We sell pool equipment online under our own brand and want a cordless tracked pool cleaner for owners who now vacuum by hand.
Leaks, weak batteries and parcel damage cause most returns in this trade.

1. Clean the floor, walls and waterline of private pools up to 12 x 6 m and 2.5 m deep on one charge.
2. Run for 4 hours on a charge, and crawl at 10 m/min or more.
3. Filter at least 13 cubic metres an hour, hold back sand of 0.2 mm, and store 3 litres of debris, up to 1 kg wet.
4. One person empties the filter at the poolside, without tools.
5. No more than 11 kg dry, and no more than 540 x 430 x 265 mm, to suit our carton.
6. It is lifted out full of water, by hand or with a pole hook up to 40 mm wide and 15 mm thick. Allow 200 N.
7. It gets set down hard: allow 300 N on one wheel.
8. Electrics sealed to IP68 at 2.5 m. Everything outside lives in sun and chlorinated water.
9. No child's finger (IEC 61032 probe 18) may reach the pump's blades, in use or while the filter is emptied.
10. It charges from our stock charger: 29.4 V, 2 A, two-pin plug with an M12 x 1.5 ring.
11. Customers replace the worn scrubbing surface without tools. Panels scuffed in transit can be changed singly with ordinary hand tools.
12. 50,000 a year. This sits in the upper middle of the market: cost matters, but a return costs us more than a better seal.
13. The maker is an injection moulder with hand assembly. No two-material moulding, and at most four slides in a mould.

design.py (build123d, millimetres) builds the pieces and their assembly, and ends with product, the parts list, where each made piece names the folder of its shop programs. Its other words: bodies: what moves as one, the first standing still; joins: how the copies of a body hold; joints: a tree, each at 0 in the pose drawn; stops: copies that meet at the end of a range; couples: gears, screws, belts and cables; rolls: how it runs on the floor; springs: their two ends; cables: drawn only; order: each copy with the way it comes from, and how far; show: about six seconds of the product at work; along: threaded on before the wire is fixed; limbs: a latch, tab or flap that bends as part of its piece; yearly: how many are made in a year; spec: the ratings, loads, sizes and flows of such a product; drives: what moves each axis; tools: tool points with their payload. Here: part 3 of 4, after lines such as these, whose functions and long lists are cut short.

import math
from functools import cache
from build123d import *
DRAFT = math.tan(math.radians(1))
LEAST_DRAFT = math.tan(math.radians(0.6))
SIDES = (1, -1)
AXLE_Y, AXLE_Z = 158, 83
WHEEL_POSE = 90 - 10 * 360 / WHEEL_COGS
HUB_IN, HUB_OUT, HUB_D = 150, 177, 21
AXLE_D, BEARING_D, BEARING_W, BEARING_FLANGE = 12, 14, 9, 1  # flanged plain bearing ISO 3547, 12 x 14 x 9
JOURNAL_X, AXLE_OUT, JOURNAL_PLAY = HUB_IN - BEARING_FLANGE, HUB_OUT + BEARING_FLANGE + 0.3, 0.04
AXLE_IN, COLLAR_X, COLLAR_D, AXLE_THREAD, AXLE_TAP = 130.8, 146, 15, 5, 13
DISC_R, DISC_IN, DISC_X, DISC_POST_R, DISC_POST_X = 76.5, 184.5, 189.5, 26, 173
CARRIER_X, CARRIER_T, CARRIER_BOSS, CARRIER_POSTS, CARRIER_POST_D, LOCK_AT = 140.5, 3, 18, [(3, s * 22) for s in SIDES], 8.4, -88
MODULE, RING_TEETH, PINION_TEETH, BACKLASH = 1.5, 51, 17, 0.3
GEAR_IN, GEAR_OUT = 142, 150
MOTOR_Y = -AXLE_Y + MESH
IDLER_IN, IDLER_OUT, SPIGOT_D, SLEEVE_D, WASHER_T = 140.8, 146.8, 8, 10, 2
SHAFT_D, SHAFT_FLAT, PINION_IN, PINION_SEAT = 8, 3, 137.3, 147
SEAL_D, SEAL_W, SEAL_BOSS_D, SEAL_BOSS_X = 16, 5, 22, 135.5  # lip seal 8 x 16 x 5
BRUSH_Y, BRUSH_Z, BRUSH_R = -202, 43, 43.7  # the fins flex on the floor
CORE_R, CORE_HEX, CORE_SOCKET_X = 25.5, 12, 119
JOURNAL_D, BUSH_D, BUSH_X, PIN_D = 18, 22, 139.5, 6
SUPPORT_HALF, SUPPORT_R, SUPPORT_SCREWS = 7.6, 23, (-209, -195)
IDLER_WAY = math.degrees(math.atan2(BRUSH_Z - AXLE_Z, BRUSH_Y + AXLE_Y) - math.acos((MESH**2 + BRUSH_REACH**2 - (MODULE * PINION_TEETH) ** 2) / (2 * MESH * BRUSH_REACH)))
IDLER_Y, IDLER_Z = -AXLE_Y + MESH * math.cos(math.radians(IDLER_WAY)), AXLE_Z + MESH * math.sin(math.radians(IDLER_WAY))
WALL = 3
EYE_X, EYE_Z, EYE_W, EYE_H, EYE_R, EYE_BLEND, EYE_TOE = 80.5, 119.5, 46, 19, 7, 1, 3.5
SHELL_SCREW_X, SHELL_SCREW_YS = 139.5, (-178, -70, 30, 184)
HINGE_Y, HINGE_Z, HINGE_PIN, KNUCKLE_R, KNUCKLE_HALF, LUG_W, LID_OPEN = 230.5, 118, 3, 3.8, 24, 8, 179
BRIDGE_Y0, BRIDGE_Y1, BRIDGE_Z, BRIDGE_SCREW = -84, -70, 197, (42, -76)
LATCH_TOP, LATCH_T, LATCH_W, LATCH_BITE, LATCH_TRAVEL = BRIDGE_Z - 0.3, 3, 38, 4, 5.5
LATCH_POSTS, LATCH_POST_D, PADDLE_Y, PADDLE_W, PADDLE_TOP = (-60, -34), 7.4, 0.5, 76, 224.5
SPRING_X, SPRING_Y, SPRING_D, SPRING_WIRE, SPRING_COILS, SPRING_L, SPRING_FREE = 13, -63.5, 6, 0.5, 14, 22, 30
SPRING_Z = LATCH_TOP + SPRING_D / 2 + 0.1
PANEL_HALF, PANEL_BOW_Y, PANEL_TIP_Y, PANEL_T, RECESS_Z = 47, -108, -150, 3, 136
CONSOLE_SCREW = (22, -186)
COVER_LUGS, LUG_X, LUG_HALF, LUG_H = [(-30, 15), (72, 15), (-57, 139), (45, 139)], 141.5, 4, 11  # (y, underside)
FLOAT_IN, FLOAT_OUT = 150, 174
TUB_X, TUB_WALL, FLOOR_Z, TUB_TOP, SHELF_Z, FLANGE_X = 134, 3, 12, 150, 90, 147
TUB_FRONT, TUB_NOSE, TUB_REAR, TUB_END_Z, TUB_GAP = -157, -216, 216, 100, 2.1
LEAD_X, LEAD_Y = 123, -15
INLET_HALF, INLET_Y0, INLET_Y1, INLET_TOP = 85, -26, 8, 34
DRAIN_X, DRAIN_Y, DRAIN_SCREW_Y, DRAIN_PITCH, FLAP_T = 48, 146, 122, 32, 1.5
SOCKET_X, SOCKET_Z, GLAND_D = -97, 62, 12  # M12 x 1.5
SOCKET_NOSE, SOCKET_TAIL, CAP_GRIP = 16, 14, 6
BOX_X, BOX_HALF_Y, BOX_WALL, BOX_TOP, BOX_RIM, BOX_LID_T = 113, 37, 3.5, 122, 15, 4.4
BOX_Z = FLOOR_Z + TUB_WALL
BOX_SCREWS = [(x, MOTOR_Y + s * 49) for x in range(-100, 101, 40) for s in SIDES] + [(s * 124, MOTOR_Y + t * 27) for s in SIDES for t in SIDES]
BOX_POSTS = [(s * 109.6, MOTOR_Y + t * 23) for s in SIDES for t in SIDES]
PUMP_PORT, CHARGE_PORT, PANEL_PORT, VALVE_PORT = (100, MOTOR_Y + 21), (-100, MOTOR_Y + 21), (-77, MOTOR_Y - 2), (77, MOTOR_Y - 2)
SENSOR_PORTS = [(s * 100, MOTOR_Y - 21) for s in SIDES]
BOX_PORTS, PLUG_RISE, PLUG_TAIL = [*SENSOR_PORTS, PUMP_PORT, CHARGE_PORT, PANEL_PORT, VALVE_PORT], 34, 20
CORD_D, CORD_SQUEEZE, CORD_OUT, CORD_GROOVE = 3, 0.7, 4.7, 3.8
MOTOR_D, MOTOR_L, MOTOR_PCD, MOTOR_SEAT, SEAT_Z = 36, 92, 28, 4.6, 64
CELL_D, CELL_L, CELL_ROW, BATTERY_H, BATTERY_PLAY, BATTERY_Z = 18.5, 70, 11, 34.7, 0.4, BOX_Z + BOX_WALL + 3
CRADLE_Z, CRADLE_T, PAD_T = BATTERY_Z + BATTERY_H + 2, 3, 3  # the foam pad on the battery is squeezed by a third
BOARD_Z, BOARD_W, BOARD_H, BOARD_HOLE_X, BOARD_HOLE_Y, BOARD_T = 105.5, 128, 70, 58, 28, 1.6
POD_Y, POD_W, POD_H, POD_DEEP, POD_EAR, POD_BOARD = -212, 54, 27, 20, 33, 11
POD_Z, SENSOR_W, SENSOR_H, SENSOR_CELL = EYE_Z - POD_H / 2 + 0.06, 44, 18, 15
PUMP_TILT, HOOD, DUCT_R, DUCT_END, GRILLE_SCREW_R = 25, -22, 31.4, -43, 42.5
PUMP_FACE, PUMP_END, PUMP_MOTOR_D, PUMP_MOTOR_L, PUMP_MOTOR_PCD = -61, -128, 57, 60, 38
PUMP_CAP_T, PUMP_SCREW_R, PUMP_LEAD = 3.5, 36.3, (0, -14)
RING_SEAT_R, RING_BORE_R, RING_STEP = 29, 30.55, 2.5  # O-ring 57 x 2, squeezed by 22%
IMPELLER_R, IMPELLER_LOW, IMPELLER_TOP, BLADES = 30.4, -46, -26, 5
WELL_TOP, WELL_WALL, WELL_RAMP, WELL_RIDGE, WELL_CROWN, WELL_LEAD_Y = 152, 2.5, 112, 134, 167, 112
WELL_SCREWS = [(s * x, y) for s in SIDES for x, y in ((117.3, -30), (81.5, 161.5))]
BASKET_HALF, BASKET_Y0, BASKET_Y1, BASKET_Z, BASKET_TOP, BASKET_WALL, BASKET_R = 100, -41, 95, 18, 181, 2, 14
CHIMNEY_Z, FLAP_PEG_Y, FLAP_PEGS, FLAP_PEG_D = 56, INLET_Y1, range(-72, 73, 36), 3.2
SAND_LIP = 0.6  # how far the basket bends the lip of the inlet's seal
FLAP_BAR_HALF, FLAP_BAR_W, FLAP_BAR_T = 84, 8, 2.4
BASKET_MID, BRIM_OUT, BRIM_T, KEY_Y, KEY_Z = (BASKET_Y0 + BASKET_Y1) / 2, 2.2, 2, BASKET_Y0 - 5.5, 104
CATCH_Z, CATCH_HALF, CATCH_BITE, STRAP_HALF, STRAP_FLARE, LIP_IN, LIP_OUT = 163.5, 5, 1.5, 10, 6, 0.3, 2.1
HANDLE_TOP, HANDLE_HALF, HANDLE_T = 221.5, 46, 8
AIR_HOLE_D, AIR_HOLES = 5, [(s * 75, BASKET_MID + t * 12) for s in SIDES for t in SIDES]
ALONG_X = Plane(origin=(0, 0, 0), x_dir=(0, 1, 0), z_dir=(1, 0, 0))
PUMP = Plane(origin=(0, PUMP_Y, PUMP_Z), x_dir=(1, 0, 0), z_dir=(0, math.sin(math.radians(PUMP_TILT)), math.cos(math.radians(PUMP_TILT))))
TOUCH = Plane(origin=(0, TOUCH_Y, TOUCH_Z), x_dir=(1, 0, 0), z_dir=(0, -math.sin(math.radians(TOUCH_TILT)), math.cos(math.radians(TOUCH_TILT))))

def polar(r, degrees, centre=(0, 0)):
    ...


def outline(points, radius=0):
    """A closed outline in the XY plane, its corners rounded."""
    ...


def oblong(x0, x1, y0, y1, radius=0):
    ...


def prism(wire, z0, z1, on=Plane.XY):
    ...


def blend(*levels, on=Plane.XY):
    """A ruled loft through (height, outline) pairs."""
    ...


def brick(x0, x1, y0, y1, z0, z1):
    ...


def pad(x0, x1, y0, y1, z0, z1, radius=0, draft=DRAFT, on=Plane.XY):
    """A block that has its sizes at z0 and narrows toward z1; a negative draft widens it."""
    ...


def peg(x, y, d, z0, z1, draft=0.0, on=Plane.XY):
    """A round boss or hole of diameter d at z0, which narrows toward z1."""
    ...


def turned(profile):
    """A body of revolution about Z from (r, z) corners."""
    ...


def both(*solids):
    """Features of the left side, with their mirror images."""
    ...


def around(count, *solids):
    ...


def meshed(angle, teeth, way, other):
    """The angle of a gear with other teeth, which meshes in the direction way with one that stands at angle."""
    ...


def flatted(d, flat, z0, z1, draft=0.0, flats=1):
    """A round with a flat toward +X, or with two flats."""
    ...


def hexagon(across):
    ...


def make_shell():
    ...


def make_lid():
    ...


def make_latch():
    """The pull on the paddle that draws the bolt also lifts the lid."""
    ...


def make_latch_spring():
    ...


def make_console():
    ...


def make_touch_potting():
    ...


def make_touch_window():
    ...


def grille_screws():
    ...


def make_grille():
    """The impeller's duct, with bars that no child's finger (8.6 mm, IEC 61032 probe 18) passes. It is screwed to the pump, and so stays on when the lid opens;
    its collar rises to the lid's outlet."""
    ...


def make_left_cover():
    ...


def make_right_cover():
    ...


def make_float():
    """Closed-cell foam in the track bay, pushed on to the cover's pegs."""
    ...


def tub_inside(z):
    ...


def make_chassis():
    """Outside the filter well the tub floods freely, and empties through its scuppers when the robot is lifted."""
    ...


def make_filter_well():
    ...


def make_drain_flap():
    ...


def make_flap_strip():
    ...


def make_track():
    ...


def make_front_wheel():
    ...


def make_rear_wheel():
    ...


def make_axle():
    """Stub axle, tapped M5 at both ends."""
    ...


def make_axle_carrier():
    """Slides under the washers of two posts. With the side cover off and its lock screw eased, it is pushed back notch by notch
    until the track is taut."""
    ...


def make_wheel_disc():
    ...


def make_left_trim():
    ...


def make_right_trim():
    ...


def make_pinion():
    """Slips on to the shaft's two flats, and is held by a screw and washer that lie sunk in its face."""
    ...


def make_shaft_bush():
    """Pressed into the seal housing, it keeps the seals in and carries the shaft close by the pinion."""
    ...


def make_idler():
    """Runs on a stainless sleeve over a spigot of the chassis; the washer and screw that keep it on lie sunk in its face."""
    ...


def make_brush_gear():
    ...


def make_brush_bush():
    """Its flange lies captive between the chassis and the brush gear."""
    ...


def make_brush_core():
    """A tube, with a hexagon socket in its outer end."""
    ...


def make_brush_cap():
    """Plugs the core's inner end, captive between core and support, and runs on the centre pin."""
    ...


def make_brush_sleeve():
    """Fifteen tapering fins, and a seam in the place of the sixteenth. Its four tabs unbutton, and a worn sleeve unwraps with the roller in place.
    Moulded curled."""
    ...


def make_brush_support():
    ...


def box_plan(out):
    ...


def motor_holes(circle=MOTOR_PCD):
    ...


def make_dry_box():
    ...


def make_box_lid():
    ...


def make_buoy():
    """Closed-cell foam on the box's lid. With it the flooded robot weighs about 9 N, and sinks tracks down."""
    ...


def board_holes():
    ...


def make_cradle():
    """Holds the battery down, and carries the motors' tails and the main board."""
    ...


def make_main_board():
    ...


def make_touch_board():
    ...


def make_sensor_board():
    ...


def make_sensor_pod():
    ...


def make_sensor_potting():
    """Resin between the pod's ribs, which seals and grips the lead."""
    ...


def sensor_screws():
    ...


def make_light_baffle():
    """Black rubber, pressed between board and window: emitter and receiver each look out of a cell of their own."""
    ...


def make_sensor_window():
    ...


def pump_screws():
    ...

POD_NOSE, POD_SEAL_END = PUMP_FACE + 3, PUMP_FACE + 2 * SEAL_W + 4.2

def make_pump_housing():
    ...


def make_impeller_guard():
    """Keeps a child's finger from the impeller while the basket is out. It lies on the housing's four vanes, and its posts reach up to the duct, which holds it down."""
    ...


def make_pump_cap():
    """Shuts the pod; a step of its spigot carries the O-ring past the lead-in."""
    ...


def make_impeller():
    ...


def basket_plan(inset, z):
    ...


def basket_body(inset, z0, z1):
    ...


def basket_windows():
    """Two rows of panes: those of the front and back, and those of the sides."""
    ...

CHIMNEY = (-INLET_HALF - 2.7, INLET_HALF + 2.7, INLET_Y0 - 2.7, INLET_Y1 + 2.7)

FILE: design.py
def make_basket():
    """Its brim lies on the well's roof, and the pump's suction presses it there."""
    brim, rim = WELL_TOP + BRIM_T, lambda inset: basket_plan(inset, BASKET_TOP)
    x0, x1, y0, y1 = CHIMNEY
    with BuildPart() as basket:
        add([basket_body(0, BASKET_Z, WELL_TOP), prism(rim(-BRIM_OUT), WELL_TOP, brim), blend((brim, rim(-0.29)), (BASKET_TOP, rim(0)))])
        # the key: turned round, the basket stands on it, 48 too high
        add([pad(-1.5, 1.5, KEY_Y, BASKET_Y0 + 2.6, WELL_TOP, KEY_Z, draft=LEAST_DRAFT), prism(oblong(-5, 5, KEY_Y - 2.5, BASKET_Y0 + 1, 2), WELL_TOP, brim)])
        add(basket_body(BASKET_WALL, BASKET_Z + BASKET_WALL, BASKET_TOP), mode=Mode.SUBTRACT)
        for windows in basket_windows():
            add(windows, mode=Mode.SUBTRACT)
        # lugs for the cover's straps
        tip, low = BASKET_HALF + LIP_IN + CATCH_BITE, CATCH_Z + 0.3
        lug = outline([(BASKET_HALF - 1, low), (tip, low), (tip, low + 1), (BASKET_HALF - 1, low + 7)])
        add(both(prism(lug, -BASKET_MID - CATCH_HALF, CATCH_HALF - BASKET_MID, Plane.XZ)))
        # the chimney stands over the chassis' inlet, and carries the non-return flap
        add(pad(x0 - 2, x1 + 2, y0 - 2, y1 + 2, BASKET_Z, CHIMNEY_Z, 9, LEAST_DRAFT))
        add(pad(x0, x1, y0, y1, BASKET_Z, CHIMNEY_Z - 2, 7, LEAST_DRAFT), mode=Mode.SUBTRACT)
        add(prism(oblong(-82, 82, INLET_Y0, FLAP_PEG_Y - 6, 4), CHIMNEY_Z - 3, CHIMNEY_Z), mode=Mode.SUBTRACT)
        add([peg(x, FLAP_PEG_Y, FLAP_PEG_D, CHIMNEY_Z, CHIMNEY_Z + FLAP_T + FLAP_BAR_T, LEAST_DRAFT) for x in FLAP_PEGS])
    return basket.part


INLET_FLAP = (-87, 87, INLET_Y0 - 3.5, FLAP_PEG_Y + 5)


def make_inlet_flap():
    with BuildPart() as flap:
        with BuildSketch(Plane.XY.offset(CHIMNEY_Z)):
            add(Face(oblong(*INLET_FLAP, 6)))
            with Locations(*((x, FLAP_PEG_Y) for x in FLAP_PEGS)):
                Circle(FLAP_PEG_D / 2 + 0.1, mode=Mode.SUBTRACT)
        extrude(amount=FLAP_T)
    return flap.part


def make_inlet_seal():
    """Bonded to the tub's floor round the spigot. Its lip leans inward, so that the water's pressure holds it against the basket."""
    frame = lambda out: oblong(-INLET_HALF - out, INLET_HALF + out, INLET_Y0 - out, INLET_Y1 + out, 4 + out)
    foot, tip = BOX_Z + 1.2, BASKET_Z + SAND_LIP
    with BuildPart() as seal:
        add(blend((BOX_Z, frame(7.5)), (foot, frame(7.5)), (tip, frame(4.3))))
        add(blend((foot, frame(6.5)), (tip + 0.6, frame(2.5))), mode=Mode.SUBTRACT)
        add(prism(frame(2.6), BOX_Z - 1, foot + 1), mode=Mode.SUBTRACT)
    return seal.part


def make_flap_bar():
    """Holds the inlet flap down; the pegs' tips are welded into it."""
    with BuildPart() as bar:
        with BuildSketch():
            RectangleRounded(2 * FLAP_BAR_HALF, FLAP_BAR_W, 2)
            with Locations(*((x, 0) for x in FLAP_PEGS)):
                Circle(FLAP_PEG_D / 2, mode=Mode.SUBTRACT)
        extrude(amount=FLAP_BAR_T)
    return bar.part


def strap_windows():
    half = CATCH_HALF + 0.4
    return both(pad(BASKET_HALF + LIP_IN - 0.1, BASKET_HALF + LIP_OUT + 0.5, BASKET_MID - half, BASKET_MID + half, CATCH_Z, BASKET_TOP + 3, draft=-LEAST_DRAFT))


STRAP_KNEE, STRAP_END = CATCH_Z - 3.5, WELL_TOP + BRIM_T + 0.5


def straps(profile):
    """A profile across the basket's side, as wide as a strap."""
    return both(prism(outline(profile), -100, 100, Plane.XZ) & pad(0, 200, BASKET_MID - STRAP_HALF, BASKET_MID + STRAP_HALF, BASKET_TOP + 2, STRAP_END, draft=LEAST_DRAFT))


def handle_outline(inset):
    """The handle's outline, or its hollows further in."""
    low, lean = BASKET_TOP + 2 + min(inset, 1.5), 0.25 * (HANDLE_TOP - BASKET_TOP - 2)
    face = Face(outline([(s * x, z) for s in SIDES for x, z in [(HANDLE_HALF + lean - inset, low), (HANDLE_HALF - 0.8 * inset, HANDLE_TOP - inset)][::s]]))
    return face.fillet_2d(max(12 - inset, 4), face.vertices().group_by(Axis.Y)[-1]).outer_wire()


def handle_hollows(way, reach):
    """The half of the finger opening that lies toward way, and the groove that leaves an I-section round it."""
    face = Plane.XZ.offset(-BASKET_MID)
    return prism(handle_outline(10), 0, -way * reach, face) + (prism(handle_outline(2), -way * 1.1, -way * reach, face) - prism(handle_outline(8), 0, -way * reach, face))


def make_basket_cover():
    """Its two lips take the basket's rim between them, and two straps with flared ends latch it, either way round.
    The basket is carried by its handle, which reaches up to the lid and so holds the basket down."""
    top, rim = BASKET_TOP + 2, lambda inset: basket_plan(inset, BASKET_TOP)
    skirt_in, inner, outer = BASKET_WALL + LIP_IN, BASKET_HALF + LIP_IN, BASKET_HALF + LIP_OUT
    with BuildPart() as cover:
        add(prism(rim(-LIP_OUT), BASKET_TOP - 3, top) - prism(rim(-LIP_IN), BASKET_TOP - 3, BASKET_TOP))
        add(basket_body(skirt_in, BASKET_TOP - 8, BASKET_TOP) - blend((BASKET_TOP - 8, rim(skirt_in + 1.4)), (BASKET_TOP, rim(skirt_in + 1.7))))
        add(straps([(inner, BASKET_TOP - 3), (inner + 0.2, STRAP_KNEE), (inner + 0.2 + STRAP_FLARE, STRAP_END), (outer + 0.2 + STRAP_FLARE, STRAP_END),
                    (outer + 0.18 + STRAP_FLARE, STRAP_END + 0.7), (outer + 0.2, STRAP_KNEE + 0.7), (outer, BASKET_TOP - 3)]))
        add(strap_windows(), mode=Mode.SUBTRACT)
        add(prism(handle_outline(0), -100, 100, Plane.XZ) & pad(-100, 100, BASKET_MID - HANDLE_T / 2, BASKET_MID + HANDLE_T / 2, top, HANDLE_TOP, draft=LEAST_DRAFT))
        gusset = outline([(HANDLE_HALF + 8.5, top), (BASKET_HALF - 3, top), (BASKET_HALF - 3, top + 1), (HANDLE_HALF + 5, top + 14)])
        add(both(prism(gusset, -100, 100, Plane.XZ) & pad(0, 200, BASKET_MID - 1.2, BASKET_MID + 1.2, top, HANDLE_TOP, draft=LEAST_DRAFT)))
        add([handle_hollows(s, HANDLE_T) for s in SIDES], mode=Mode.SUBTRACT)
        # the air above the mesh leaves here as the robot sinks
        add([peg(x, y, AIR_HOLE_D, BASKET_TOP, top, -DRAFT) for x, y in AIR_HOLES], mode=Mode.SUBTRACT)
    return cover.part


# ---------------------------------------------------------------- bought parts


def make_tapping_screw(d, length):
    r, head, high = d / 2, 0.95 * d, 0.83 * d
    with BuildPart() as screw:
        add(turned([(0, -length), (0.2 * r, -length), (r, 0.8 * d - length), (r, 0), (head, 0), (head, 0.58 * high), (0.66 * head, high), (0, high)]))
        add([brick(-0.45 * d, 0.45 * d, -0.1 * d, 0.1 * d, 0.45 * high, high), brick(-0.1 * d, 0.1 * d, -0.45 * d, 0.45 * d, 0.45 * high, high)], mode=Mode.SUBTRACT)
    return screw.part


def make_button_screw(d, length, key):
    """ISO 7380."""
    r, head, high = d / 2, 0.95 * d, 0.55 * d
    with BuildPart() as screw:
        add(turned([(0, -length), (0.8 * r, -length), (r, 0.1 * d - length), (r, 0), (head, 0), (head, 0.08 * d), (0.8 * d, 0.32 * d), (0.41 * d, high), (0, high)]))
        add(prism(hexagon(key), 0.2 * d, high), mode=Mode.SUBTRACT)
    return screw.part


def make_sealing_screw(d):
    r, head, high = d / 2, 0.94 * d, 0.8 * d
    with BuildPart() as screw:
        add(turned([(0, -10), (r - 0.35, -10), (r, -9.6), (r, 0), (head, 0), (head, 0.46 * high), (0.57 * head, high), (0, high)]))
        add(around(2, brick(0, 0.43 * d, -0.1 * d, 0.1 * d, 0.42 * high, high), brick(-0.1 * d, 0.1 * d, 0, 0.43 * d, 0.42 * high, high)), mode=Mode.SUBTRACT)
    return screw.part


def make_ring(bore, outside, width):
    with BuildPart() as ring:
        with BuildSketch():
            Circle(outside / 2)
            Circle(bore / 2, mode=Mode.SUBTRACT)
        extrude(amount=width)
        chamfer(ring.edges().filter_by(GeomType.CIRCLE), min(0.3, width / 8))
    return ring.part


def make_shaft_seal():
    with BuildPart() as seal:
        add(turned([(4.4, 0), (SEAL_D / 2 - 0.3, 0), (SEAL_D / 2 + 0.1, 0.8), (SEAL_D / 2 + 0.1, SEAL_W), (6.8, SEAL_W), (6.8, 1.2), (5.4, 1.2), (5.4, 4.2), (4.4, 4.2), (SHAFT_D / 2 - 0.15, 3.4), (4.4, 1.6)]))
    return seal.part


def make_dowel(d, length):
    with BuildPart() as pin:
        Cylinder(d / 2, length, align=(Align.CENTER, Align.CENTER, Align.MIN))
        chamfer(pin.edges().filter_by(GeomType.CIRCLE), d / 10)
    return pin.part


def make_wheel_bearing():
    """From the face of its flange."""
    bore, r = AXLE_D / 2 + 0.03, BEARING_D / 2
    with BuildPart() as bearing:
        add(turned([(bore + 0.4, 0), (r + 3, 0), (r + 3, BEARING_FLANGE), (r, BEARING_FLANGE), (r, BEARING_W - 0.5), (r - 0.3, BEARING_W), (bore, BEARING_W), (bore, 0.4)]))
    return bearing.part


def make_nut(thread, across, high, collar=0):
    with BuildPart() as nut:
        add(prism(hexagon(across), 0, high))
        if collar:
            add(peg(0, 0, 0.94 * across, high, high + collar, 0.36))
        add(peg(0, 0, thread, 0, high + collar), mode=Mode.SUBTRACT)
    return nut.part


def make_gland():
    with BuildPart() as gland:
        add(turned([(0, -8), (6, -8), (6, 5.5), (8.3, 5.5), (8.3, 16), (6, 22), (0, 22)]))
        add(prism(hexagon(15), 0, 3.5))
        add(peg(0, 0, 5.2, -8, 22), mode=Mode.SUBTRACT)
    return gland.part


def make_box_socket():
    """Sealed on its own, with or without its plug."""
    with BuildPart() as socket:
        add([peg(0, 0, GLAND_D, -9, 0), prism(hexagon(15), 0, 3), peg(0, 0, 14.5, 3, 12)])
        add(peg(0, 0, GLAND_D, 12, 4), mode=Mode.SUBTRACT)
    return socket.part


def make_lead_plug():
    """An elbow, moulded on its lead, which leaves toward +X; its ring screws into the socket."""
    with BuildPart() as plug:
        add(turned([(0, 5), (5.5, 5), (GLAND_D / 2, 5.5), (GLAND_D / 2, 12), (7.4, 12), (7.4, 23), (5.5, 24), (5.5, PLUG_RISE + 3), (3.5, PLUG_RISE + 5.5), (0, PLUG_RISE + 5.5)]))
        add(peg(0, PLUG_RISE, 10, 0, PLUG_TAIL, 0.08, ALONG_X))
    return plug.part


def make_relief_valve():
    """It also is the port for the leak test."""
    with BuildPart() as valve:
        add([peg(0, 0, GLAND_D, -9, 0), prism(hexagon(15), 0, 3), turned([(0, 3), (7.4, 3), (7.4, 9), (6, 10.5), (0, 10.5)])])
        add(peg(0, 0, 7, -9, -1), mode=Mode.SUBTRACT)
    return valve.part


def make_charge_socket():
    """From the face of its flange. It goes in from inside the tub, so that its lead and plug pass through no hole.."""
    r = GLAND_D / 2
    with BuildPart() as socket:
        add(turned([(0, -SOCKET_TAIL), (4.5, -SOCKET_TAIL), (4.5, -8), (7, -8), (7, -2.5), (9, -2.5), (9, 0), (r, 0), (r, SOCKET_NOSE - 0.7), (r - 0.7, SOCKET_NOSE), (0, SOCKET_NOSE)]))
    return socket.part

def make_charge_cap():
    """From its seal, which bears on the socket's end.."""
    r = GLAND_D / 2
    with BuildPart() as cap:
        add(turned([(0, 0), (r, 0), (r, -CAP_GRIP), (8.5, -CAP_GRIP), (8.5, 2), (7.5, 3), (0, 3)]))
    return cap.part


def make_pod_ring():
    with BuildPart() as ring:
        Torus((RING_SEAT_R + RING_BORE_R) / 2, 1)
    return ring.part


def make_box_ring():
    with BuildPart() as ring:
        path = Pos(0, 0, BOX_TOP - CORD_D / 2 + CORD_SQUEEZE / 2) * box_plan(CORD_OUT - 0.4)
        with BuildSketch(Plane(origin=path @ 0, z_dir=path % 0)):
            Circle(CORD_D / 2)
        sweep(path=path)
    return ring.part


def make_motor_case(d, length, waist, circle, screw):
    """A motor from its face at z = 0 backward, with a pilot and four tapped holes on a circle."""
    r = d / 2
    with BuildPart() as case:
        add(turned([(SHAFT_D / 2 + 0.05, -10), (SHAFT_D / 2 + 0.05, 2), (6, 2), (6, 0), (r - 0.5, 0), (r, -0.5), (r, -waist), (r - 0.6, -waist), (r - 0.6, -waist - 1),
                    (r, -waist - 1), (r, 1 - length), (r - 1, -length), (0, -length), (0, -10)]))
        add([peg(x, y, screw, 0, -8.5) for x, y in motor_holes(circle)], mode=Mode.SUBTRACT)
    return case.part


SHAFT_END = PINION_SEAT - 0.03 - BOX_X


def make_track_motor_shaft():
    with BuildPart() as shaft:
        add([peg(0, 0, SHAFT_D, -9.9, PINION_IN - BOX_X), flatted(SHAFT_D, SHAFT_FLAT, PINION_IN - BOX_X, SHAFT_END, flats=2)])
        add(peg(0, 0, 3, SHAFT_END, SHAFT_END - 9), mode=Mode.SUBTRACT)
    return shaft.part


def make_pump_motor_shaft():
    flat, end = IMPELLER_LOW - PUMP_FACE, IMPELLER_TOP - 3 - PUMP_FACE
    with BuildPart() as shaft:
        add([peg(0, 0, SHAFT_D, -9.9, flat), flatted(SHAFT_D, SHAFT_FLAT, flat, end), peg(0, 0, 5, end, end + 10)])
    return shaft.part


def make_battery():
    """21 cells 18650 in two nested rows, in shrink sleeve."""
    rise = BATTERY_H - CELL_D
    with BuildPart() as pack:
        with BuildSketch(Plane.XZ):
            for row in (0, 1):
                with Locations((0, CELL_D / 2 + row * rise)), GridLocations(CELL_D, 0, CELL_ROW - row, 1):
                    Circle(CELL_D / 2)
            with Locations((0, (CELL_D + rise) / 2)):
                Rectangle(CELL_D * (CELL_ROW - 2), CELL_D + rise - 6)
            with Locations((0, CELL_D / 2)):
                Rectangle(CELL_D * (CELL_ROW - 1), CELL_D - 6)
        extrude(amount=CELL_L / 2, both=True)
    return pack.part


def make_battery_pad():
    with BuildPart() as foam:
        Box(160, 36, PAD_T, align=(Align.CENTER, Align.CENTER, Align.MAX))
    return foam.part


def make_mesh():
    low, high = BASKET_Z + 8, WELL_TOP
    with BuildPart() as mesh:
        add(basket_body(BASKET_WALL + 0.02, low, high))
        add(basket_body(BASKET_WALL + 0.32, low, high), mode=Mode.SUBTRACT)
    return mesh.part


# ---------------------------------------------------------------- places


def side(s, y, z, angle=0.0, x=0.0):
    """The place of a round piece on an axis across the robot; s is 1 on the left and -1 on the right."""
    return Location(Plane(origin=(s * x, y, z), x_dir=(0, *polar(1, angle)), z_dir=(s, 0, 0)))


def facing(point, way):
    return Location(Plane(origin=point, z_dir=way))


def pod_place(s):
    """Toed out, so that the window's collar lies close behind the nose."""
    return Pos(s * EYE_X, POD_Y, EYE_Z) * Rot(0, 0, s * EYE_TOE) * Location(Plane.XZ)


def plug_place(port, toward):
    """On the box's lid, with the lead leaving toward a point."""
    return Location(Plane(origin=(*port, BOX_TOP + BOX_LID_T), x_dir=Vector(toward) - Vector(port), z_dir=UP))


UP, DOWN, FORWARD, BACK = (0, 0, 1), (0, 0, -1), (0, -1, 0), (0, 1, 0)
JET = tuple(PUMP.z_dir)
WHEELS = [(s, y) for y in (-AXLE_Y, AXLE_Y) for s in SIDES]
PINION_POSE = meshed(WHEEL_POSE, RING_TEETH, 0, PINION_TEETH)
IDLER_POSE = meshed(WHEEL_POSE, RING_TEETH, IDLER_WAY, PINION_TEETH)
BRUSH_POSE = meshed(IDLER_POSE, PINION_TEETH, math.degrees(math.atan2(BRUSH_Z - IDLER_Z, BRUSH_Y - IDLER_Y)), PINION_TEETH) + 5 * 360 / PINION_TEETH
ROLLER_POSE = BRUSH_POSE + 4 * 60
PUMP_AT = Location(PUMP)
SOCKET_NUT_Y = TUB_REAR - 0.7
SOCKET_Y = SOCKET_NUT_Y - TUB_WALL - 0.2
SENSOR_DROPS = [tuple((pod_place(s) * Pos(0, 0, -42)).position)[:2] for s in SIDES]
PANEL_BEND = (PANEL_PORT[0], -66)

if __name__ == "__main__":
    screw_29_short, screw_29, screw_35 = make_tapping_screw(2.9, 9.5), make_tapping_screw(2.9, 13), make_tapping_screw(3.5, 13)
    screw_35_long, screw_42 = make_tapping_screw(3.5, 16), make_tapping_screw(4.2, 16)
    axle_screw, pinion_screw, sealing_screw, sealing_screw_m4 = make_button_screw(5, 12, 3), make_button_screw(3, 8, 2), make_sealing_screw(3), make_sealing_screw(4)
    washer, pinion_washer, bearing, carrier = make_ring(5.3, 15, WASHER_T), make_ring(3.2, 9, 0.8), make_wheel_bearing(), make_axle_carrier()
    front_wheel, rear_wheel, track, axle, disc = make_front_wheel(), make_rear_wheel(), make_track(), make_axle(), make_wheel_disc()
    left_trim, right_trim, foam = make_left_trim(), make_right_trim(), make_float()
    pinion, idler, brush_gear, bush = make_pinion(), make_idler(), make_brush_gear(), make_brush_bush()
    idler_sleeve, idler_washer = make_ring(SPIGOT_D, SLEEVE_D, IDLER_OUT - IDLER_IN), make_ring(4.3, 12, 1)
    core, cap, sleeve = make_brush_core(), make_brush_cap(), make_brush_sleeve()
    motor, motor_shaft, seal, shaft_bush = make_motor_case(MOTOR_D, MOTOR_L, 42, MOTOR_PCD, 3), make_track_motor_shaft(), make_shaft_seal(), make_shaft_bush()
    gland_nut, box_socket, plug, spring = make_nut(GLAND_D, 18, 6), make_box_socket(), make_lead_plug(), make_latch_spring()
    pod, pod_window, sensor_board, resin = make_sensor_pod(), make_sensor_window(), make_sensor_board(), make_sensor_potting()
    drain_flap, strip, baffle = make_drain_flap(), make_flap_strip(), make_light_baffle()
    lid_top, shelf = BOX_TOP + BOX_LID_T, SHELF_Z + TUB_WALL
    carrier_screws = [*((u, v, CARRIER_X + CARRIER_T + 0.1) for u, v in CARRIER_POSTS), (LOCK_AT, 0, CARRIER_X + CARRIER_T)]
    latch_post = LATCH_TOP - LATCH_T - 0.15
    assembly = Compound(children=[
        make_chassis(),  # Chassis-1
        make_filter_well(),  # Filter well-1
        make_shell(),  # Shell-1
        make_lid(),  # Lid-1
        make_console(),  # Console-1
        make_touch_window(),  # Touch window-1
        Location(TOUCH) * Pos(0, 0, 0.05) * make_touch_board(),  # Touch board-1
        make_touch_potting(),  # Touch potting-1
        PUMP_AT * make_grille(),  # Grille-1
        side(1, HINGE_Y, HINGE_Z, x=-32.5) * make_dowel(HINGE_PIN, 65),  # Hinge pin-1
        make_latch(),  # Latch-1
        *[facing((s * SPRING_X, SPRING_Y, SPRING_Z), BACK) * spring for s in SIDES],  # Latch spring
        *[facing((0, y, latch_post), DOWN) * idler_washer for y in LATCH_POSTS],  # Latch washer
        *[facing((0, y, latch_post - 1), DOWN) * screw_35 for y in LATCH_POSTS],  # Latch screw
        make_left_cover(),  # Left cover-1
        make_right_cover(),  # Right cover-1
        *[Pos(x, 0, 0) * foam for x in (0, -FLOAT_IN - FLOAT_OUT)],  # Float
        *[side(s, 0, AXLE_Z, 90 - 90 * s) * track for s in SIDES],  # Track
        *[side(s, -AXLE_Y, AXLE_Z, WHEEL_POSE) * front_wheel for s in SIDES],  # Front wheel
        *[side(s, AXLE_Y, AXLE_Z, WHEEL_POSE) * rear_wheel for s in SIDES],  # Rear wheel
        *[side(s, y, AXLE_Z, WHEEL_POSE) * disc for s, y in WHEELS],  # Wheel disc
        *[side(1, y, AXLE_Z, WHEEL_POSE) * left_trim for y in (-AXLE_Y, AXLE_Y)],  # Left trim
        *[side(-1, y, AXLE_Z, WHEEL_POSE) * right_trim for y in (-AXLE_Y, AXLE_Y)],  # Right trim
        *[side(s, y, AXLE_Z, WHEEL_POSE + 120 * k) * facing((DISC_POST_R, 0, DISC_POST_X - 3), DOWN) * screw_35 for s, y in WHEELS for k in range(3)],  # Disc screw
        *[side(s, y, AXLE_Z) * axle for s, y in WHEELS],  # Stub axle
        *[facing((s * x, y, AXLE_Z), (s * way, 0, 0)) * bearing for s, y in WHEELS for x, way in ((JOURNAL_X, 1), (HUB_OUT + BEARING_FLANGE, -1))],  # Wheel bearing
        *[side(s, AXLE_Y, AXLE_Z) * carrier for s in SIDES],  # Axle carrier
        *[side(s, AXLE_Y + u, AXLE_Z + v, x=x) * washer for s in SIDES for u, v, x in carrier_screws],  # Carrier washer
        *[side(s, AXLE_Y + u, AXLE_Z + v, x=x + WASHER_T) * screw_42 for s in SIDES for u, v, x in carrier_screws],  # Carrier screw
        *[side(s, y, AXLE_Z, x=x) * washer for x in (tub_inside(AXLE_Z - 7) - WASHER_T, AXLE_OUT) for s, y in WHEELS],  # Axle washer
        *[facing((s * x, y, AXLE_Z), (s * way, 0, 0)) * axle_screw for x, way in ((tub_inside(AXLE_Z - 7) - WASHER_T, -1), (AXLE_OUT + WASHER_T, 1)) for s, y in WHEELS],  # Axle screw
        *[side(s, MOTOR_Y, AXLE_Z, PINION_POSE) * pinion for s in SIDES],  # Pinion
        *[side(s, MOTOR_Y, AXLE_Z, x=PINION_SEAT) * pinion_washer for s in SIDES],  # Pinion washer
        *[side(s, MOTOR_Y, AXLE_Z, x=PINION_SEAT + 0.8) * pinion_screw for s in SIDES],  # Pinion screw
        *[side(s, MOTOR_Y, AXLE_Z) * shaft_bush for s in SIDES],  # Shaft bush
        *[side(s, IDLER_Y, IDLER_Z, IDLER_POSE) * idler for s in SIDES],  # Idler
        *[side(s, IDLER_Y, IDLER_Z, x=IDLER_IN) * idler_sleeve for s in SIDES],  # Idler sleeve
        *[side(s, IDLER_Y, IDLER_Z, x=IDLER_OUT) * idler_washer for s in SIDES],  # Idler washer
        *[side(s, IDLER_Y, IDLER_Z, x=IDLER_OUT + 1) * screw_29 for s in SIDES],  # Idler screw
        *[side(s, BRUSH_Y, BRUSH_Z, BRUSH_POSE) * brush_gear for s in SIDES],  # Brush gear
        *[side(s, BRUSH_Y, BRUSH_Z) * bush for s in SIDES],  # Brush bush
        *[side(s, BRUSH_Y, BRUSH_Z, ROLLER_POSE) * core for s in SIDES],  # Brush core
        *[side(s, BRUSH_Y, BRUSH_Z) * cap for s in SIDES],  # Brush cap
        *[side(s, BRUSH_Y, BRUSH_Z, ROLLER_POSE) * sleeve for s in SIDES],  # Brush sleeve
        *[side(s, BRUSH_Y, BRUSH_Z, x=CORE_SOCKET_X + 3) * screw_35 for s in SIDES],  # Brush screw
        make_brush_support(),  # Brush support-1
        side(1, BRUSH_Y, BRUSH_Z, x=-25) * make_dowel(PIN_D, 50),  # Brush pin-1
        *[Pos(0, y, shelf) * screw_35 for y in SUPPORT_SCREWS],  # Support screw
        make_dry_box(),  # Dry box-1
        make_box_lid(),  # Box lid-1
        make_box_ring(),  # Box gasket-1
        make_buoy(),  # Buoy-1
        make_cradle(),  # Cradle-1
        Pos(0, MOTOR_Y, CRADLE_Z) * make_battery_pad(),  # Battery pad-1
        Pos(0, MOTOR_Y, BATTERY_Z) * make_battery(),  # Battery-1
        Pos(0, MOTOR_Y, BOARD_Z) * make_main_board(),  # Main board-1
        *[side(s, MOTOR_Y, AXLE_Z, x=BOX_X) * motor for s in SIDES],  # Track motor
        *[side(s, MOTOR_Y, AXLE_Z, PINION_POSE, BOX_X) * motor_shaft for s in SIDES],  # Track motor shaft
        *[side(s, MOTOR_Y, AXLE_Z, x=BOX_X + MOTOR_SEAT + k * SEAL_W) * seal for s in SIDES for k in (0, 1)],  # Shaft seal
        *[PUMP_AT * Pos(0, 0, POD_NOSE + k * SEAL_W) * seal for k in (0, 1)],  # Shaft seal
        *[side(s, MOTOR_Y + u, AXLE_Z + v, x=BOX_X + MOTOR_SEAT) * sealing_screw for s in SIDES for u, v in motor_holes()],  # Motor screw
        *[PUMP_AT * Pos(u, v, POD_NOSE) * sealing_screw_m4 for u, v in motor_holes(PUMP_MOTOR_PCD)],  # Pump screw
        *[Pos(x, y, CRADLE_Z + CRADLE_T) * screw_35 for x, y in BOX_POSTS],  # Cradle screw
        *[Pos(x, MOTOR_Y + y, BOARD_Z + BOARD_T) * screw_29_short for x, y in board_holes()],  # Board screw
        *[Pos(x, y, lid_top) * screw_35 for x, y in BOX_SCREWS],  # Box screw
        *[Pos(*port, lid_top) * box_socket for port in SENSOR_PORTS],  # Sensor socket
        Pos(*PUMP_PORT, lid_top) * box_socket,  # Pump socket-1
        Pos(*CHARGE_PORT, lid_top) * box_socket,  # Charge lead socket-1
        Pos(*PANEL_PORT, lid_top) * box_socket,  # Panel socket-1
        Pos(*VALVE_PORT, lid_top) * make_relief_valve(),  # Relief valve-1
        *[plug_place(port, drop) * plug for port, drop in zip(SENSOR_PORTS, SENSOR_DROPS)],  # Sensor plug
        plug_place(PUMP_PORT, (LEAD_X, LEAD_Y)) * plug,  # Pump plug-1
        plug_place(CHARGE_PORT, (-LEAD_X, LEAD_Y)) * plug,  # Charge lead plug-1
        plug_place(PANEL_PORT, PANEL_BEND) * plug,  # Panel plug-1
        *[Pos(x, y, lid_top - 9) * gland_nut for x, y in BOX_PORTS],  # Gland nut
        facing((SOCKET_X, SOCKET_NUT_Y, SOCKET_Z), BACK) * gland_nut,  # Gland nut-7
        PUMP_AT * facing((*PUMP_LEAD, PUMP_END - PUMP_CAP_T), DOWN) * make_gland(),  # Gland-1
        PUMP_AT * Pos(*PUMP_LEAD, PUMP_END) * gland_nut,  # Gland nut-8
        facing((SOCKET_X, SOCKET_Y, SOCKET_Z), BACK) * make_charge_socket(),  # Charge socket-1
        facing((SOCKET_X, SOCKET_Y + SOCKET_NOSE, SOCKET_Z), BACK) * make_charge_cap(),  # Charge cap-1
        *[facing((x, y, FLOOR_Z), DOWN) * screw_42 for x, y in BOX_POSTS + WELL_SCREWS],  # Floor screw
        PUMP_AT * make_pump_housing(),  # Pump housing-1
        PUMP_AT * make_pump_cap(),  # Pump cap-1
        PUMP_AT * Pos(0, 0, PUMP_END + RING_STEP + 1.4) * make_pod_ring(),  # Pod O-ring-1
        PUMP_AT * Pos(0, 0, PUMP_FACE) * make_motor_case(PUMP_MOTOR_D, PUMP_MOTOR_L, 49, PUMP_MOTOR_PCD, 4),  # Pump motor-1
        PUMP_AT * Pos(0, 0, PUMP_FACE) * make_pump_motor_shaft(),  # Pump motor shaft-1
        PUMP_AT * make_impeller(),  # Impeller-1
        PUMP_AT * make_impeller_guard(),  # Impeller guard-1
        PUMP_AT * Pos(0, 0, IMPELLER_TOP) * make_nut(5, 8, 4.7, 1.5),  # Impeller nut-1
        *[PUMP_AT * facing((u, v, PUMP_END - PUMP_CAP_T), DOWN) * screw_29 for u, v in pump_screws()],  # Pod screw
        *[PUMP_AT * Pos(u, v, HOOD + 2.5) * screw_35_long for u, v in grille_screws()],  # Grille screw
        *[pod_place(s) * pod for s in SIDES],  # Sensor pod
        *[pod_place(s) * resin for s in SIDES],  # Sensor potting
        *[pod_place(s) * pod_window for s in SIDES],  # Sensor window
        *[pod_place(s) * Pos(0, 0, 0.05 - POD_BOARD) * sensor_board for s in SIDES],  # Sensor board
        *[pod_place(s) * baffle for s in SIDES],  # Light baffle
        *[Pos(x, y, POD_Z + 2.48) * screw_29_short for x, y in sensor_screws()],  # Sensor screw
        make_basket(),  # Basket-1
        make_mesh(),  # Filter mesh-1
        make_basket_cover(),  # Basket cover-1
        make_inlet_flap(),  # Inlet flap-1
        make_inlet_seal(),  # Inlet seal-1
        Pos(0, FLAP_PEG_Y, CHIMNEY_Z + FLAP_T) * make_flap_bar(),  # Flap bar-1
        *[Pos(s * DRAIN_X, DRAIN_SCREW_Y, FLOOR_Z - FLAP_T) * drain_flap for s in SIDES],  # Drain flap
        *[Pos(s * DRAIN_X, DRAIN_SCREW_Y, FLOOR_Z - FLAP_T - 2) * strip for s in SIDES],  # Flap strip
        *[facing((s * DRAIN_X + t * DRAIN_PITCH / 2, DRAIN_SCREW_Y, FLOOR_Z - FLAP_T - 2), DOWN) * screw_29 for s in SIDES for t in SIDES],  # Flap screw
        *[facing((s * SHELL_SCREW_X, y, TUB_TOP - 3.1), DOWN) * screw_42 for s in SIDES for y in SHELL_SCREW_YS],  # Shell screw
        *[Pos(s * CONSOLE_SCREW[0], CONSOLE_SCREW[1], RECESS_Z) * screw_42 for s in SIDES],  # Console screw
        *[Pos(s * BRIDGE_SCREW[0], BRIDGE_SCREW[1], BRIDGE_Z + 2 * WALL) * screw_35 for s in SIDES],  # Bridge screw
        *[facing((s * LUG_X, y, z - 2.5), DOWN) * screw_35 for s in SIDES for y, z in COVER_LUGS],  # Cover screw
    ])


# ---------------------------------------------------------------- product


def copies(name, first, last=None):
    return [f"{name}-{k}" for k in range(first, (last or first) + 1)]


def put(names, way=None, travel=40):
    step = {"put": [names] if isinstance(names, str) else names}
    return {**step, "from": list(way), "travel": travel} if way else step


def made(name, material, finish, **more):
    return {name: {"folder": name.lower().replace(" ", "_"), "material": material, "finish": finish, **more}}


def thread(male, d, pitch, start, end):
    return {"male": male, "d": d, "pitch": pitch, "from": list(start), "to": list(end)}


def against(way):
    return tuple(-v for v in way)


def sight(s):
    return tuple(Plane(pod_place(s)).z_dir)


GLOSS, MATT, ORANGE, WHITE, RUBBER = "#0c0c0d paint", "#171718 plastic", "#e2532a plastic", "white plastic", "black rubber"
TRACK_MOTOR = "brushless gear motor 24 V 12 W, 36 mm, 51:1, with 3.3 V Hall sensors and a long shaft with two flats, tapped M3"
PUMP_MOTOR = "brushless motor 24 V 80 W, 0.22 N m at 3500 rpm, 57 x 60, with sensorless driver and two ball bearings"
STAINLESS = {"material": "stainless steel 316", "finish": "stainless steel"}
PANEL_THREAD = thread(True, GLAND_D, 1.5, (0, 0, 0), (0, 0, -9))
CONNECTORS = {"Sensor": "A-coded, 4 poles", "Panel": "A-coded, 8 poles", "Pump": "T-coded, 4 poles, 12 A", "Charge lead": "B-coded, 2 poles, 4 A"}
SIDE_NAMES = {1: "left", -1: "right"}
TRIMS = ["Left trim-1", "Right trim-1", "Left trim-2", "Right trim-2"]
WHEEL_COPIES = ["Front wheel-1", "Front wheel-2", "Rear wheel-1", "Rear wheel-2"]
WHEEL_BODIES = [f"{SIDE_NAMES[s]} {'wheel' if y < 0 else 'rear wheel'}" for s, y in WHEELS]
PAIRS = [(1, 1, "left"), (2, -1, "right")]

pieces = {
    **made("Chassis", "ABS", MATT), **made("Filter well", "ABS", MATT), **made("Shell", "ASA", GLOSS), **made("Lid", "ASA", GLOSS), **made("Console", "PC-ABS", GLOSS),
    **made("Touch window", "PC", "#101012 plastic"), **made("Grille", "ASA", MATT),
    **made("Latch", "acetal (POM)", MATT), **made("Latch spring", "stainless steel 316", "stainless steel"),
    **made("Left cover", "ASA", MATT), **made("Right cover", "ASA", MATT),
    **made("Float", "foam", "dark grey foam"), **made("Buoy", "foam", "dark grey foam"),
    **made("Track", "TPU", RUBBER), **made("Front wheel", "acetal (POM)", MATT), **made("Rear wheel", "acetal (POM)", MATT),
    **made("Axle carrier", "PBT-GF30", MATT), **made("Shaft bush", "acetal (POM)", WHITE),
    **made("Wheel disc", "ASA", MATT), **made("Left trim", "ASA", ORANGE), **made("Right trim", "ASA", ORANGE),
    **made("Stub axle", "stainless steel 316", "stainless steel",
           threads=[thread(False, AXLE_THREAD, 0.8, (0, 0, z), (0, 0, z + way * AXLE_TAP)) for z, way in ((AXLE_IN, 1), (AXLE_OUT, -1))]),
    **made("Pinion", "acetal (POM)", WHITE), **made("Idler", "acetal (POM)", WHITE), **made("Brush gear", "acetal (POM)", MATT),
    **made("Brush bush", "HDPE", MATT), **made("Brush core", "ABS", MATT), **made("Brush cap", "acetal (POM)", WHITE),
    **made("Brush sleeve", "TPE", RUBBER), **made("Brush support", "ABS", MATT),
    **made("Dry box", "PBT-GF30", "light grey plastic"), **made("Box lid", "PBT-GF30", "light grey plastic"), **made("Cradle", "PBT-GF30", MATT),
    **made("Pump housing", "PBT-GF30", MATT), **made("Pump cap", "PBT-GF30", MATT), **made("Impeller", "PP-GF30", MATT), **made("Impeller guard", "PBT-GF30", MATT),
    **made("Sensor pod", "PC", WHITE), **made("Sensor window", "PC", "#0a0a0a plastic"), **made("Light baffle", "TPE", RUBBER),
    **made("Basket", "PP", "dark grey plastic"), **made("Basket cover", "PP", "dark grey plastic"),
    **made("Inlet flap", "silicone", "light grey rubber"), **made("Inlet seal", "TPE", RUBBER), **made("Flap bar", "PP", "dark grey plastic"),
    **made("Drain flap", "silicone", RUBBER), **made("Flap strip", "ABS", MATT),
    **made("Main board", "FR4", "green"), **made("Touch board", "FR4", "green"), **made("Sensor board", "FR4", "green"),
    "Track motor": {"bought": TRACK_MOTOR, "material": "steel", "finish": "steel", "grams": 430,
                    "threads": [thread(False, 3, 0.5, (x, y, 0), (x, y, -8.5)) for x, y in motor_holes()]},
    "Track motor shaft": {"bought": TRACK_MOTOR, **STAINLESS, "grams": 20, "threads": [thread(False, 3, 0.5, (0, 0, SHAFT_END), (0, 0, SHAFT_END - 9))]},
    "Pump motor": {"bought": PUMP_MOTOR, "material": "steel", "finish": "steel", "grams": 600,
                   "threads": [thread(False, 4, 0.7, (x, y, 0), (x, y, -8.5)) for x, y in motor_holes(PUMP_MOTOR_PCD)]},
    "Pump motor shaft": {"bought": PUMP_MOTOR, **STAINLESS, "grams": 20,
                         "threads": [thread(True, 5, 0.8, (0, 0, IMPELLER_TOP - 3 - PUMP_FACE), (0, 0, IMPELLER_TOP + 7 - PUMP_FACE))]},
    "Battery": {"bought": "lithium-ion battery pack 25.5 V 10.5 Ah, 7S3P 18650, with protection board and thermistor", "finish": "blue plastic", "grams": 1285},
    "Charge socket": {"bought": "charging socket 30 V 3 A, two-pin, M12 x 1.5, IP68, rear-mounting, with moulded-on lead", "material": "PA6", "finish": MATT, "grams": 10,
                      "threads": [thread(True, GLAND_D, 1.5, (0, 0, 0), (0, 0, SOCKET_NOSE))]},
    "Charge cap": {"bought": "sealing cap M12 x 1.5, IP68, knurled, with silicone seal", "material": "PA6", "finish": MATT, "grams": 2,
                   "threads": [thread(False, GLAND_D, 1.5, (0, 0, -CAP_GRIP), (0, 0, 0))]},
    **{f"{name} socket": {"bought": f"panel socket M12, {kind}, IP68, with sealing ring and flat lead", "material": "PA6", "finish": MATT, "grams": 7,
                          "threads": [PANEL_THREAD, thread(False, GLAND_D, 1, (0, 0, 12), (0, 0, 4))]} for name, kind in CONNECTORS.items()},
    **{f"{name} plug": {"bought": f"elbow plug M12, {kind}, IP68, moulded on its lead", "material": "PA6", "finish": MATT, "grams": 9,
                        "threads": [thread(True, GLAND_D, 1, (0, 0, 12), (0, 0, 5))]} for name, kind in CONNECTORS.items()},
    "Relief valve": {"bought": "pressure relief valve M12 x 1.5, IP68, opens outward at 0.15 bar", "material": "PA6", "finish": MATT, "grams": 3, "threads": [PANEL_THREAD]},
    "Filter mesh": {"bought": "polyester filter mesh 180 micron", "material": "fabric", "finish": "white fabric", "grams": 8},
    "Wheel bearing": {"bought": "flanged plain bearing ISO 3547, 12 x 14 x 9, of polymer for use under water", "material": "PPS-GF40", "finish": "dark grey plastic", "grams": 0.8},
    "Shaft seal": {"bought": "radial shaft seal 8 x 16 x 5 FKM", "material": "rubber FKM", "finish": RUBBER, "grams": 1.5},
    "Box gasket": {"bought": "O-ring 190 x 3 silicone", "material": "silicone", "finish": "red rubber", "grams": 5},
    "Pod O-ring": {"bought": "O-ring 57 x 2 FKM", "material": "rubber FKM", "finish": RUBBER, "grams": 1},
    "Battery pad": {"bought": "closed-cell EPDM foam pad 160 x 36 x 3, self-adhesive", "material": "foam", "finish": "dark grey foam", "grams": 3},
    "Sensor potting": {"bought": "polyurethane potting resin", "finish": "black plastic", "grams": 4},
    "Touch potting": {"bought": "polyurethane potting resin", "finish": "black plastic", "grams": 0.2},
    "Hinge pin": {"bought": "pin 3 x 65 A4, knurled at one end", **STAINLESS, "grams": 3.6},
    "Brush pin": {"bought": "centre-grooved pin ISO 8742 6 x 50 A4", **STAINLESS, "grams": 11},
    **{f"{name} washer": {"bought": "washer DIN 7349 M5 A4, 5.3 x 15 x 2", **STAINLESS, "grams": 2.4} for name in ("Axle", "Carrier")},
    **{f"{name} washer": {"bought": "washer ISO 7093 M4 A4, 4.3 x 12 x 1", **STAINLESS, "grams": 0.8} for name in ("Idler", "Latch")},
    "Pinion washer": {"bought": "washer ISO 7093 M3 A4, 3.2 x 9 x 0.8", **STAINLESS, "grams": 0.35},
    "Idler sleeve": {"bought": "spacer sleeve A4, 8 x 10 x 6", **STAINLESS, "grams": 1.4},
    **{name: {"bought": f"sealing screw M{d} x 10 A4, pan head with captive O-ring", **STAINLESS, "grams": grams, "threads": [thread(True, d, pitch, (0, 0, 0), (0, 0, -10))]}
       for name, d, pitch, grams in (("Motor screw", 3, 0.5, 1), ("Pump screw", 4, 0.7, 1.8))},
    # The gland is IP68 with a sealing ring, and the screws of axles and pinions have a locking patch
    "Gland": {"bought": "GLAND M12"},
    **{name: {"bought": size, **STAINLESS} for size, names in {
        "ISO7380 M5x12": ["Axle screw"], "ISO7380 M3x8": ["Pinion screw"], "ISO4035 M12x1.5": ["Gland nut"], "ISO7040 M5": ["Impeller nut"],
        "TAPPING 2.9x9.5": ["Board screw", "Sensor screw"], "TAPPING 2.9x13": ["Pod screw", "Flap screw", "Idler screw"],
        "TAPPING 3.5x13": ["Disc screw", "Brush screw", "Support screw", "Cradle screw", "Box screw", "Latch screw", "Bridge screw", "Cover screw"],
        "TAPPING 3.5x16": ["Grille screw"], "TAPPING 4.2x16": ["Floor screw", "Carrier screw", "Shell screw", "Console screw"]}.items() for name in names},
}

bodies = {
    "hull": ["Chassis-1"],
    **{body: [WHEEL_COPIES[k], f"Wheel disc-{k + 1}", TRIMS[k], *copies("Disc screw", 3 * k + 1, 3 * k + 3), *copies("Wheel bearing", 2 * k + 1, 2 * k + 2)]
       for k, body in enumerate(WHEEL_BODIES)},
    **{f"{name} pinion": [f"Pinion-{n}", f"Track motor shaft-{n}", f"Pinion washer-{n}", f"Pinion screw-{n}"] for n, s, name in PAIRS},
    **{f"{name} idler": [f"Idler-{n}"] for n, s, name in PAIRS},
    **{f"{name} brush": [f"Brush {piece}-{n}" for piece in ("core", "cap", "sleeve", "gear", "screw")] for n, s, name in PAIRS},
    "impeller": ["Impeller-1", "Pump motor shaft-1", "Impeller nut-1"],
    "lid": ["Lid-1", *copies("Latch washer", 1, 2), *copies("Latch screw", 1, 2), *copies("Latch spring", 1, 2)],
    "latch": ["Latch-1"],
    "basket": ["Basket-1", "Filter mesh-1", "Basket cover-1", "Inlet flap-1", "Flap bar-1"],
}


def hinge(name, at, axis=(1, 0, 0), **more):
    return {"name": name, "type": "hinge", "on": "hull", "moves": name, "at": list(at), "axis": list(axis), **more}


joints = [
    *(hinge(body, (s * (HUB_IN + HUB_OUT) / 2, y, AXLE_Z)) for body, (s, y) in zip(WHEEL_BODIES, WHEELS)),
    *(hinge(f"{name} {part}", (s * x, y, z)) for n, s, name in PAIRS
      for part, x, y, z in (("pinion", BOX_X, MOTOR_Y, AXLE_Z), ("idler", GEAR_IN + 4, IDLER_Y, IDLER_Z), ("brush", BUSH_X - 3, BRUSH_Y, BRUSH_Z))),
    hinge("impeller", PUMP.from_local_coords((0, 0, PUMP_FACE)), JET),
    hinge("lid", (0, HINGE_Y, HINGE_Z), (-1, 0, 0), range=[0, LID_OPEN], after={"latch": LATCH_TRAVEL}, holds_by=["Latch-1", "Shell-1"]),
    {"name": "latch", "type": "slide", "on": "lid", "moves": "latch", "at": [0, LATCH_POSTS[0], LATCH_TOP], "axis": list(BACK), "range": [0, LATCH_TRAVEL]},
    {"name": "basket", "type": "slide", "on": "hull", "moves": "basket", "at": [0, BASKET_MID, BASKET_Z], "axis": list(UP),
     "range": [0, 230], "after": {"latch": LATCH_TRAVEL, "lid": LID_OPEN}, "comes_out": True, "holds_by": "hand"},
]

couples = [couple for n, s, name in PAIRS for couple in (
    {"follows": f"{name} pinion", "drive": f"{name} wheel", "ratio": -RING_TEETH / PINION_TEETH, "between": [f"Pinion-{n}", f"Front wheel-{n}"]},
    {"follows": f"{name} idler", "drive": f"{name} wheel", "ratio": -RING_TEETH / PINION_TEETH, "between": [f"Idler-{n}", f"Front wheel-{n}"]},
    {"follows": f"{name} brush", "drive": f"{name} idler", "ratio": -1, "between": [f"Brush gear-{n}", f"Idler-{n}"]},
    {"follows": f"{name} rear wheel", "drive": f"{name} wheel", "between": [f"Rear wheel-{n}", f"Front wheel-{n}"], "belt": f"Track-{n}"})]

joins = [
    ["Touch window-1", "Console-1", "glue"], ["Touch board-1", "Console-1", "glue"], ["Hinge pin-1", "Shell-1", "press"], ["Brush pin-1", "Brush support-1", "press"],
    ["Filter mesh-1", "Basket-1", "weld"],  # the frame is melted through the mesh, and a worn basket is replaced whole
    ["Inlet seal-1", "Chassis-1", "glue"], ["Basket cover-1", "Basket-1", "snap"], ["Flap bar-1", "Basket-1", "weld"],
    ["Battery pad-1", "Cradle-1", "glue"], ["Touch potting-1", "Console-1", "glue"], ["Buoy-1", "Box lid-1", "press"],
    *([f"Shaft seal-{k}", "Dry box-1" if k < 5 else "Pump housing-1", "press"] for k in range(1, 7)),
    *([TRIMS[k], f"Wheel disc-{k + 1}", "snap"] for k in range(4)),
    *([f"Wheel bearing-{k + 1}", WHEEL_COPIES[k // 2], "press"] for k in range(8)),
    *(join for n, s, name in PAIRS for join in (
        [f"Shaft bush-{n}", "Dry box-1", "press"], [f"Brush bush-{n}", "Chassis-1", "press"],
        [f"Brush cap-{n}", f"Brush core-{n}", "press"], [f"Brush sleeve-{n}", f"Brush core-{n}", "press"], [f"Float-{n}", f"{name.title()} cover-1", "press"],
        *([f"Sensor {piece}-{n}", f"Sensor pod-{n}", "glue"] for piece in ("board", "window", "potting")))),
]


def axle_steps(k):
    s = WHEELS[k][0]
    return [put(f"Stub axle-{k + 1}", (s, 0, 0), 25), put(f"Axle washer-{k + 1}", (-s, 0, 0), 15), put(f"Axle screw-{k + 1}", (-s, 0, 0), 20)]


def wheel_steps(k):
    out = (WHEELS[k][0], 0, 0)
    return [{"group": f"wheel {k + 1}", "steps": [put(WHEEL_COPIES[k]), put(f"Wheel bearing-{2 * k + 1}", against(out), 20), put(f"Wheel bearing-{2 * k + 2}", out, 20),
                                                  put(f"Wheel disc-{k + 1}", out), put(copies("Disc screw", 3 * k + 1, 3 * k + 3), against(out))]},
            put(f"@wheel {k + 1}", out, 50), put(f"Axle washer-{k + 5}", out, 20), put(f"Axle screw-{k + 5}", out, 30), put(TRIMS[k], out, 15)]


order = [
    put("Chassis-1"), put("Inlet seal-1", UP, 40), *axle_steps(0), *axle_steps(1),
    *(step for n, s, name in PAIRS for step in (
        put(f"Axle carrier-{n}", (s, 0, 0), 25), *(put(copies(f"Carrier {piece}", 3 * n - 2, 3 * n), (s, 0, 0), 25) for piece in ("washer", "screw")),
        *axle_steps(n + 1), put(f"Brush bush-{n}", (s, 0, 0), 25))),
    put(copies("Drain flap", 1, 2), DOWN, 20), put(copies("Flap strip", 1, 2), DOWN, 20), put(copies("Flap screw", 1, 4), DOWN, 20),
    put("Charge socket-1", FORWARD, 25), put("Gland nut-7", BACK, 20), put("Charge cap-1", BACK, 15),
    *({"group": f"{name} brush", "steps": [put(f"Brush core-{n}"), put(f"Brush cap-{n}", (-s, 0, 0), 20), put(f"Brush sleeve-{n}", (s, 0, 0), 125)]} for n, s, name in PAIRS),
    {"group": "roller", "steps": [put("Brush support-1"), put("Brush pin-1", (1, 0, 0), 50), *(put(f"@{name} brush", (s, 0, 0), 25) for n, s, name in PAIRS)]},
    put("@roller", DOWN, 100), put(copies("Support screw", 1, 2), UP, 20),
    *(step for n, s, name in PAIRS for step in (put(f"Brush gear-{n}", (s, 0, 0), 35), put(f"Brush screw-{n}", (s, 0, 0), 45),
                                                *(put(f"Idler{piece}-{n}", (s, 0, 0), 25) for piece in (" sleeve", "", " washer", " screw")))),
    {"group": "box lid", "steps": [put("Box lid-1"), put([*copies("Sensor socket", 1, 2), "Pump socket-1", "Charge lead socket-1", "Panel socket-1", "Relief valve-1"], UP, 15),
                                   put(copies("Gland nut", 1, len(BOX_PORTS)), DOWN, 15)]},
    {"group": "cradle", "steps": [put("Cradle-1"), put("Battery pad-1", DOWN, 10)]},
    {"group": "dry box", "steps": [
        put("Dry box-1"), put("Battery-1", UP, 110), put("@cradle", UP, 80), put(copies("Cradle screw", 1, 4), UP, 85),
        *(step for n, s, name in PAIRS for step in (
            {"put": [f"Track motor-{n}", f"Track motor shaft-{n}"], "path": [[-s * 36, 0, 0], [0, 0, 70]]}, put(copies("Motor screw", 4 * n - 3, 4 * n), (s, 0, 0), 20),
            *(put(copy, (s, 0, 0), 35) for copy in (*copies("Shaft seal", 2 * n - 1, 2 * n), f"Shaft bush-{n}", f"Pinion-{n}", f"Pinion washer-{n}", f"Pinion screw-{n}")))),
        put("Main board-1", UP, 30), put(copies("Board screw", 1, 4), UP, 30), put("Box gasket-1", UP, 10), put("@box lid", UP, 20), put(copies("Box screw", 1, len(BOX_SCREWS)), UP, 20)]},
    put("@dry box", UP, 190), put(copies("Floor screw", 1, 4), DOWN, 20), put("Buoy-1", UP, 80), put("Charge lead plug-1", UP, 20),
    {"group": "pump cap", "steps": [put("Pump cap-1"), put("Gland-1", against(JET), 15), put("Gland nut-8", JET, 15), put("Pod O-ring-1", JET, 15)]},
    {"group": "pump", "steps": [
        put("Pump housing-1"), put(["Pump motor-1", "Pump motor shaft-1"], against(JET), 115), put(copies("Pump screw", 1, 4), JET, 55),
        put("Shaft seal-5", JET, 45), put("Shaft seal-6", JET, 45), put("@pump cap", against(JET), 25), put(copies("Pod screw", 1, 3), against(JET), 20),
        put("Impeller-1", JET, 35), put("Impeller nut-1", JET, 15)]},
    {"group": "well", "steps": [put("Filter well-1"), put("@pump", against(JET), 150), put("Impeller guard-1", JET, 50), put("Grille-1", JET, 35), put(copies("Grille screw", 1, 4), JET, 25)]},
    put("@well", UP, 160), put(copies("Floor screw", 5, 8), DOWN, 20), put("Pump plug-1", UP, 20),
    *({"group": f"{name} sensor", "steps": [put(f"Sensor pod-{n}"), put(f"Sensor board-{n}", sight(s), 20), {"put": [f"Sensor potting-{n}"], "in_place": "poured"},
                                           put(f"Light baffle-{n}", sight(s), 15), put(f"Sensor window-{n}", sight(s), 10)]} for n, s, name in PAIRS),
    put("@left sensor", UP, 50), put("@right sensor", UP, 50), put(copies("Sensor screw", 1, 4), UP, 50), put(copies("Sensor plug", 1, 2), UP, 20),
    {"group": "basket", "steps": [put("Basket-1"), put("Filter mesh-1", UP, 180), put("Inlet flap-1", UP, 150), put("Flap bar-1", UP, 150), put("Basket cover-1", UP, 40)]},
    put("@basket", UP, 160),
    {"group": "console", "steps": [put("Console-1"), put("Touch board-1", UP, 60), {"put": ["Touch potting-1"], "in_place": "poured"}, put("Touch window-1", UP, 80)]},
    {"group": "latch", "steps": [put("Latch-1"), put(copies("Latch spring", 1, 2), UP, 15)]},
    {"group": "top", "steps": [put("Shell-1"), put("@console", UP, 110), put(copies("Bridge screw", 1, 2), UP, 50), put("Lid-1", UP, 130), put("Hinge pin-1", (1, 0, 0), 70),
                               put("@latch", DOWN, 150), put(copies("Latch washer", 1, 2), DOWN, 15), put(copies("Latch screw", 1, 2), DOWN, 20)]},
    put("Panel plug-1", UP, 20),  # with the top held beside the tub, on the panel's lead
    put("@top", UP, 150), put(copies("Shell screw", 1, 8), DOWN, 20), put(copies("Console screw", 1, 2), UP, 80),
    *(step for k in range(4) for step in wheel_steps(k)),
    *({"put": [f"Track-{n}"], "in_place": "wound"} for n, s, name in PAIRS),  # endless, and laid on with the carrier slid forward
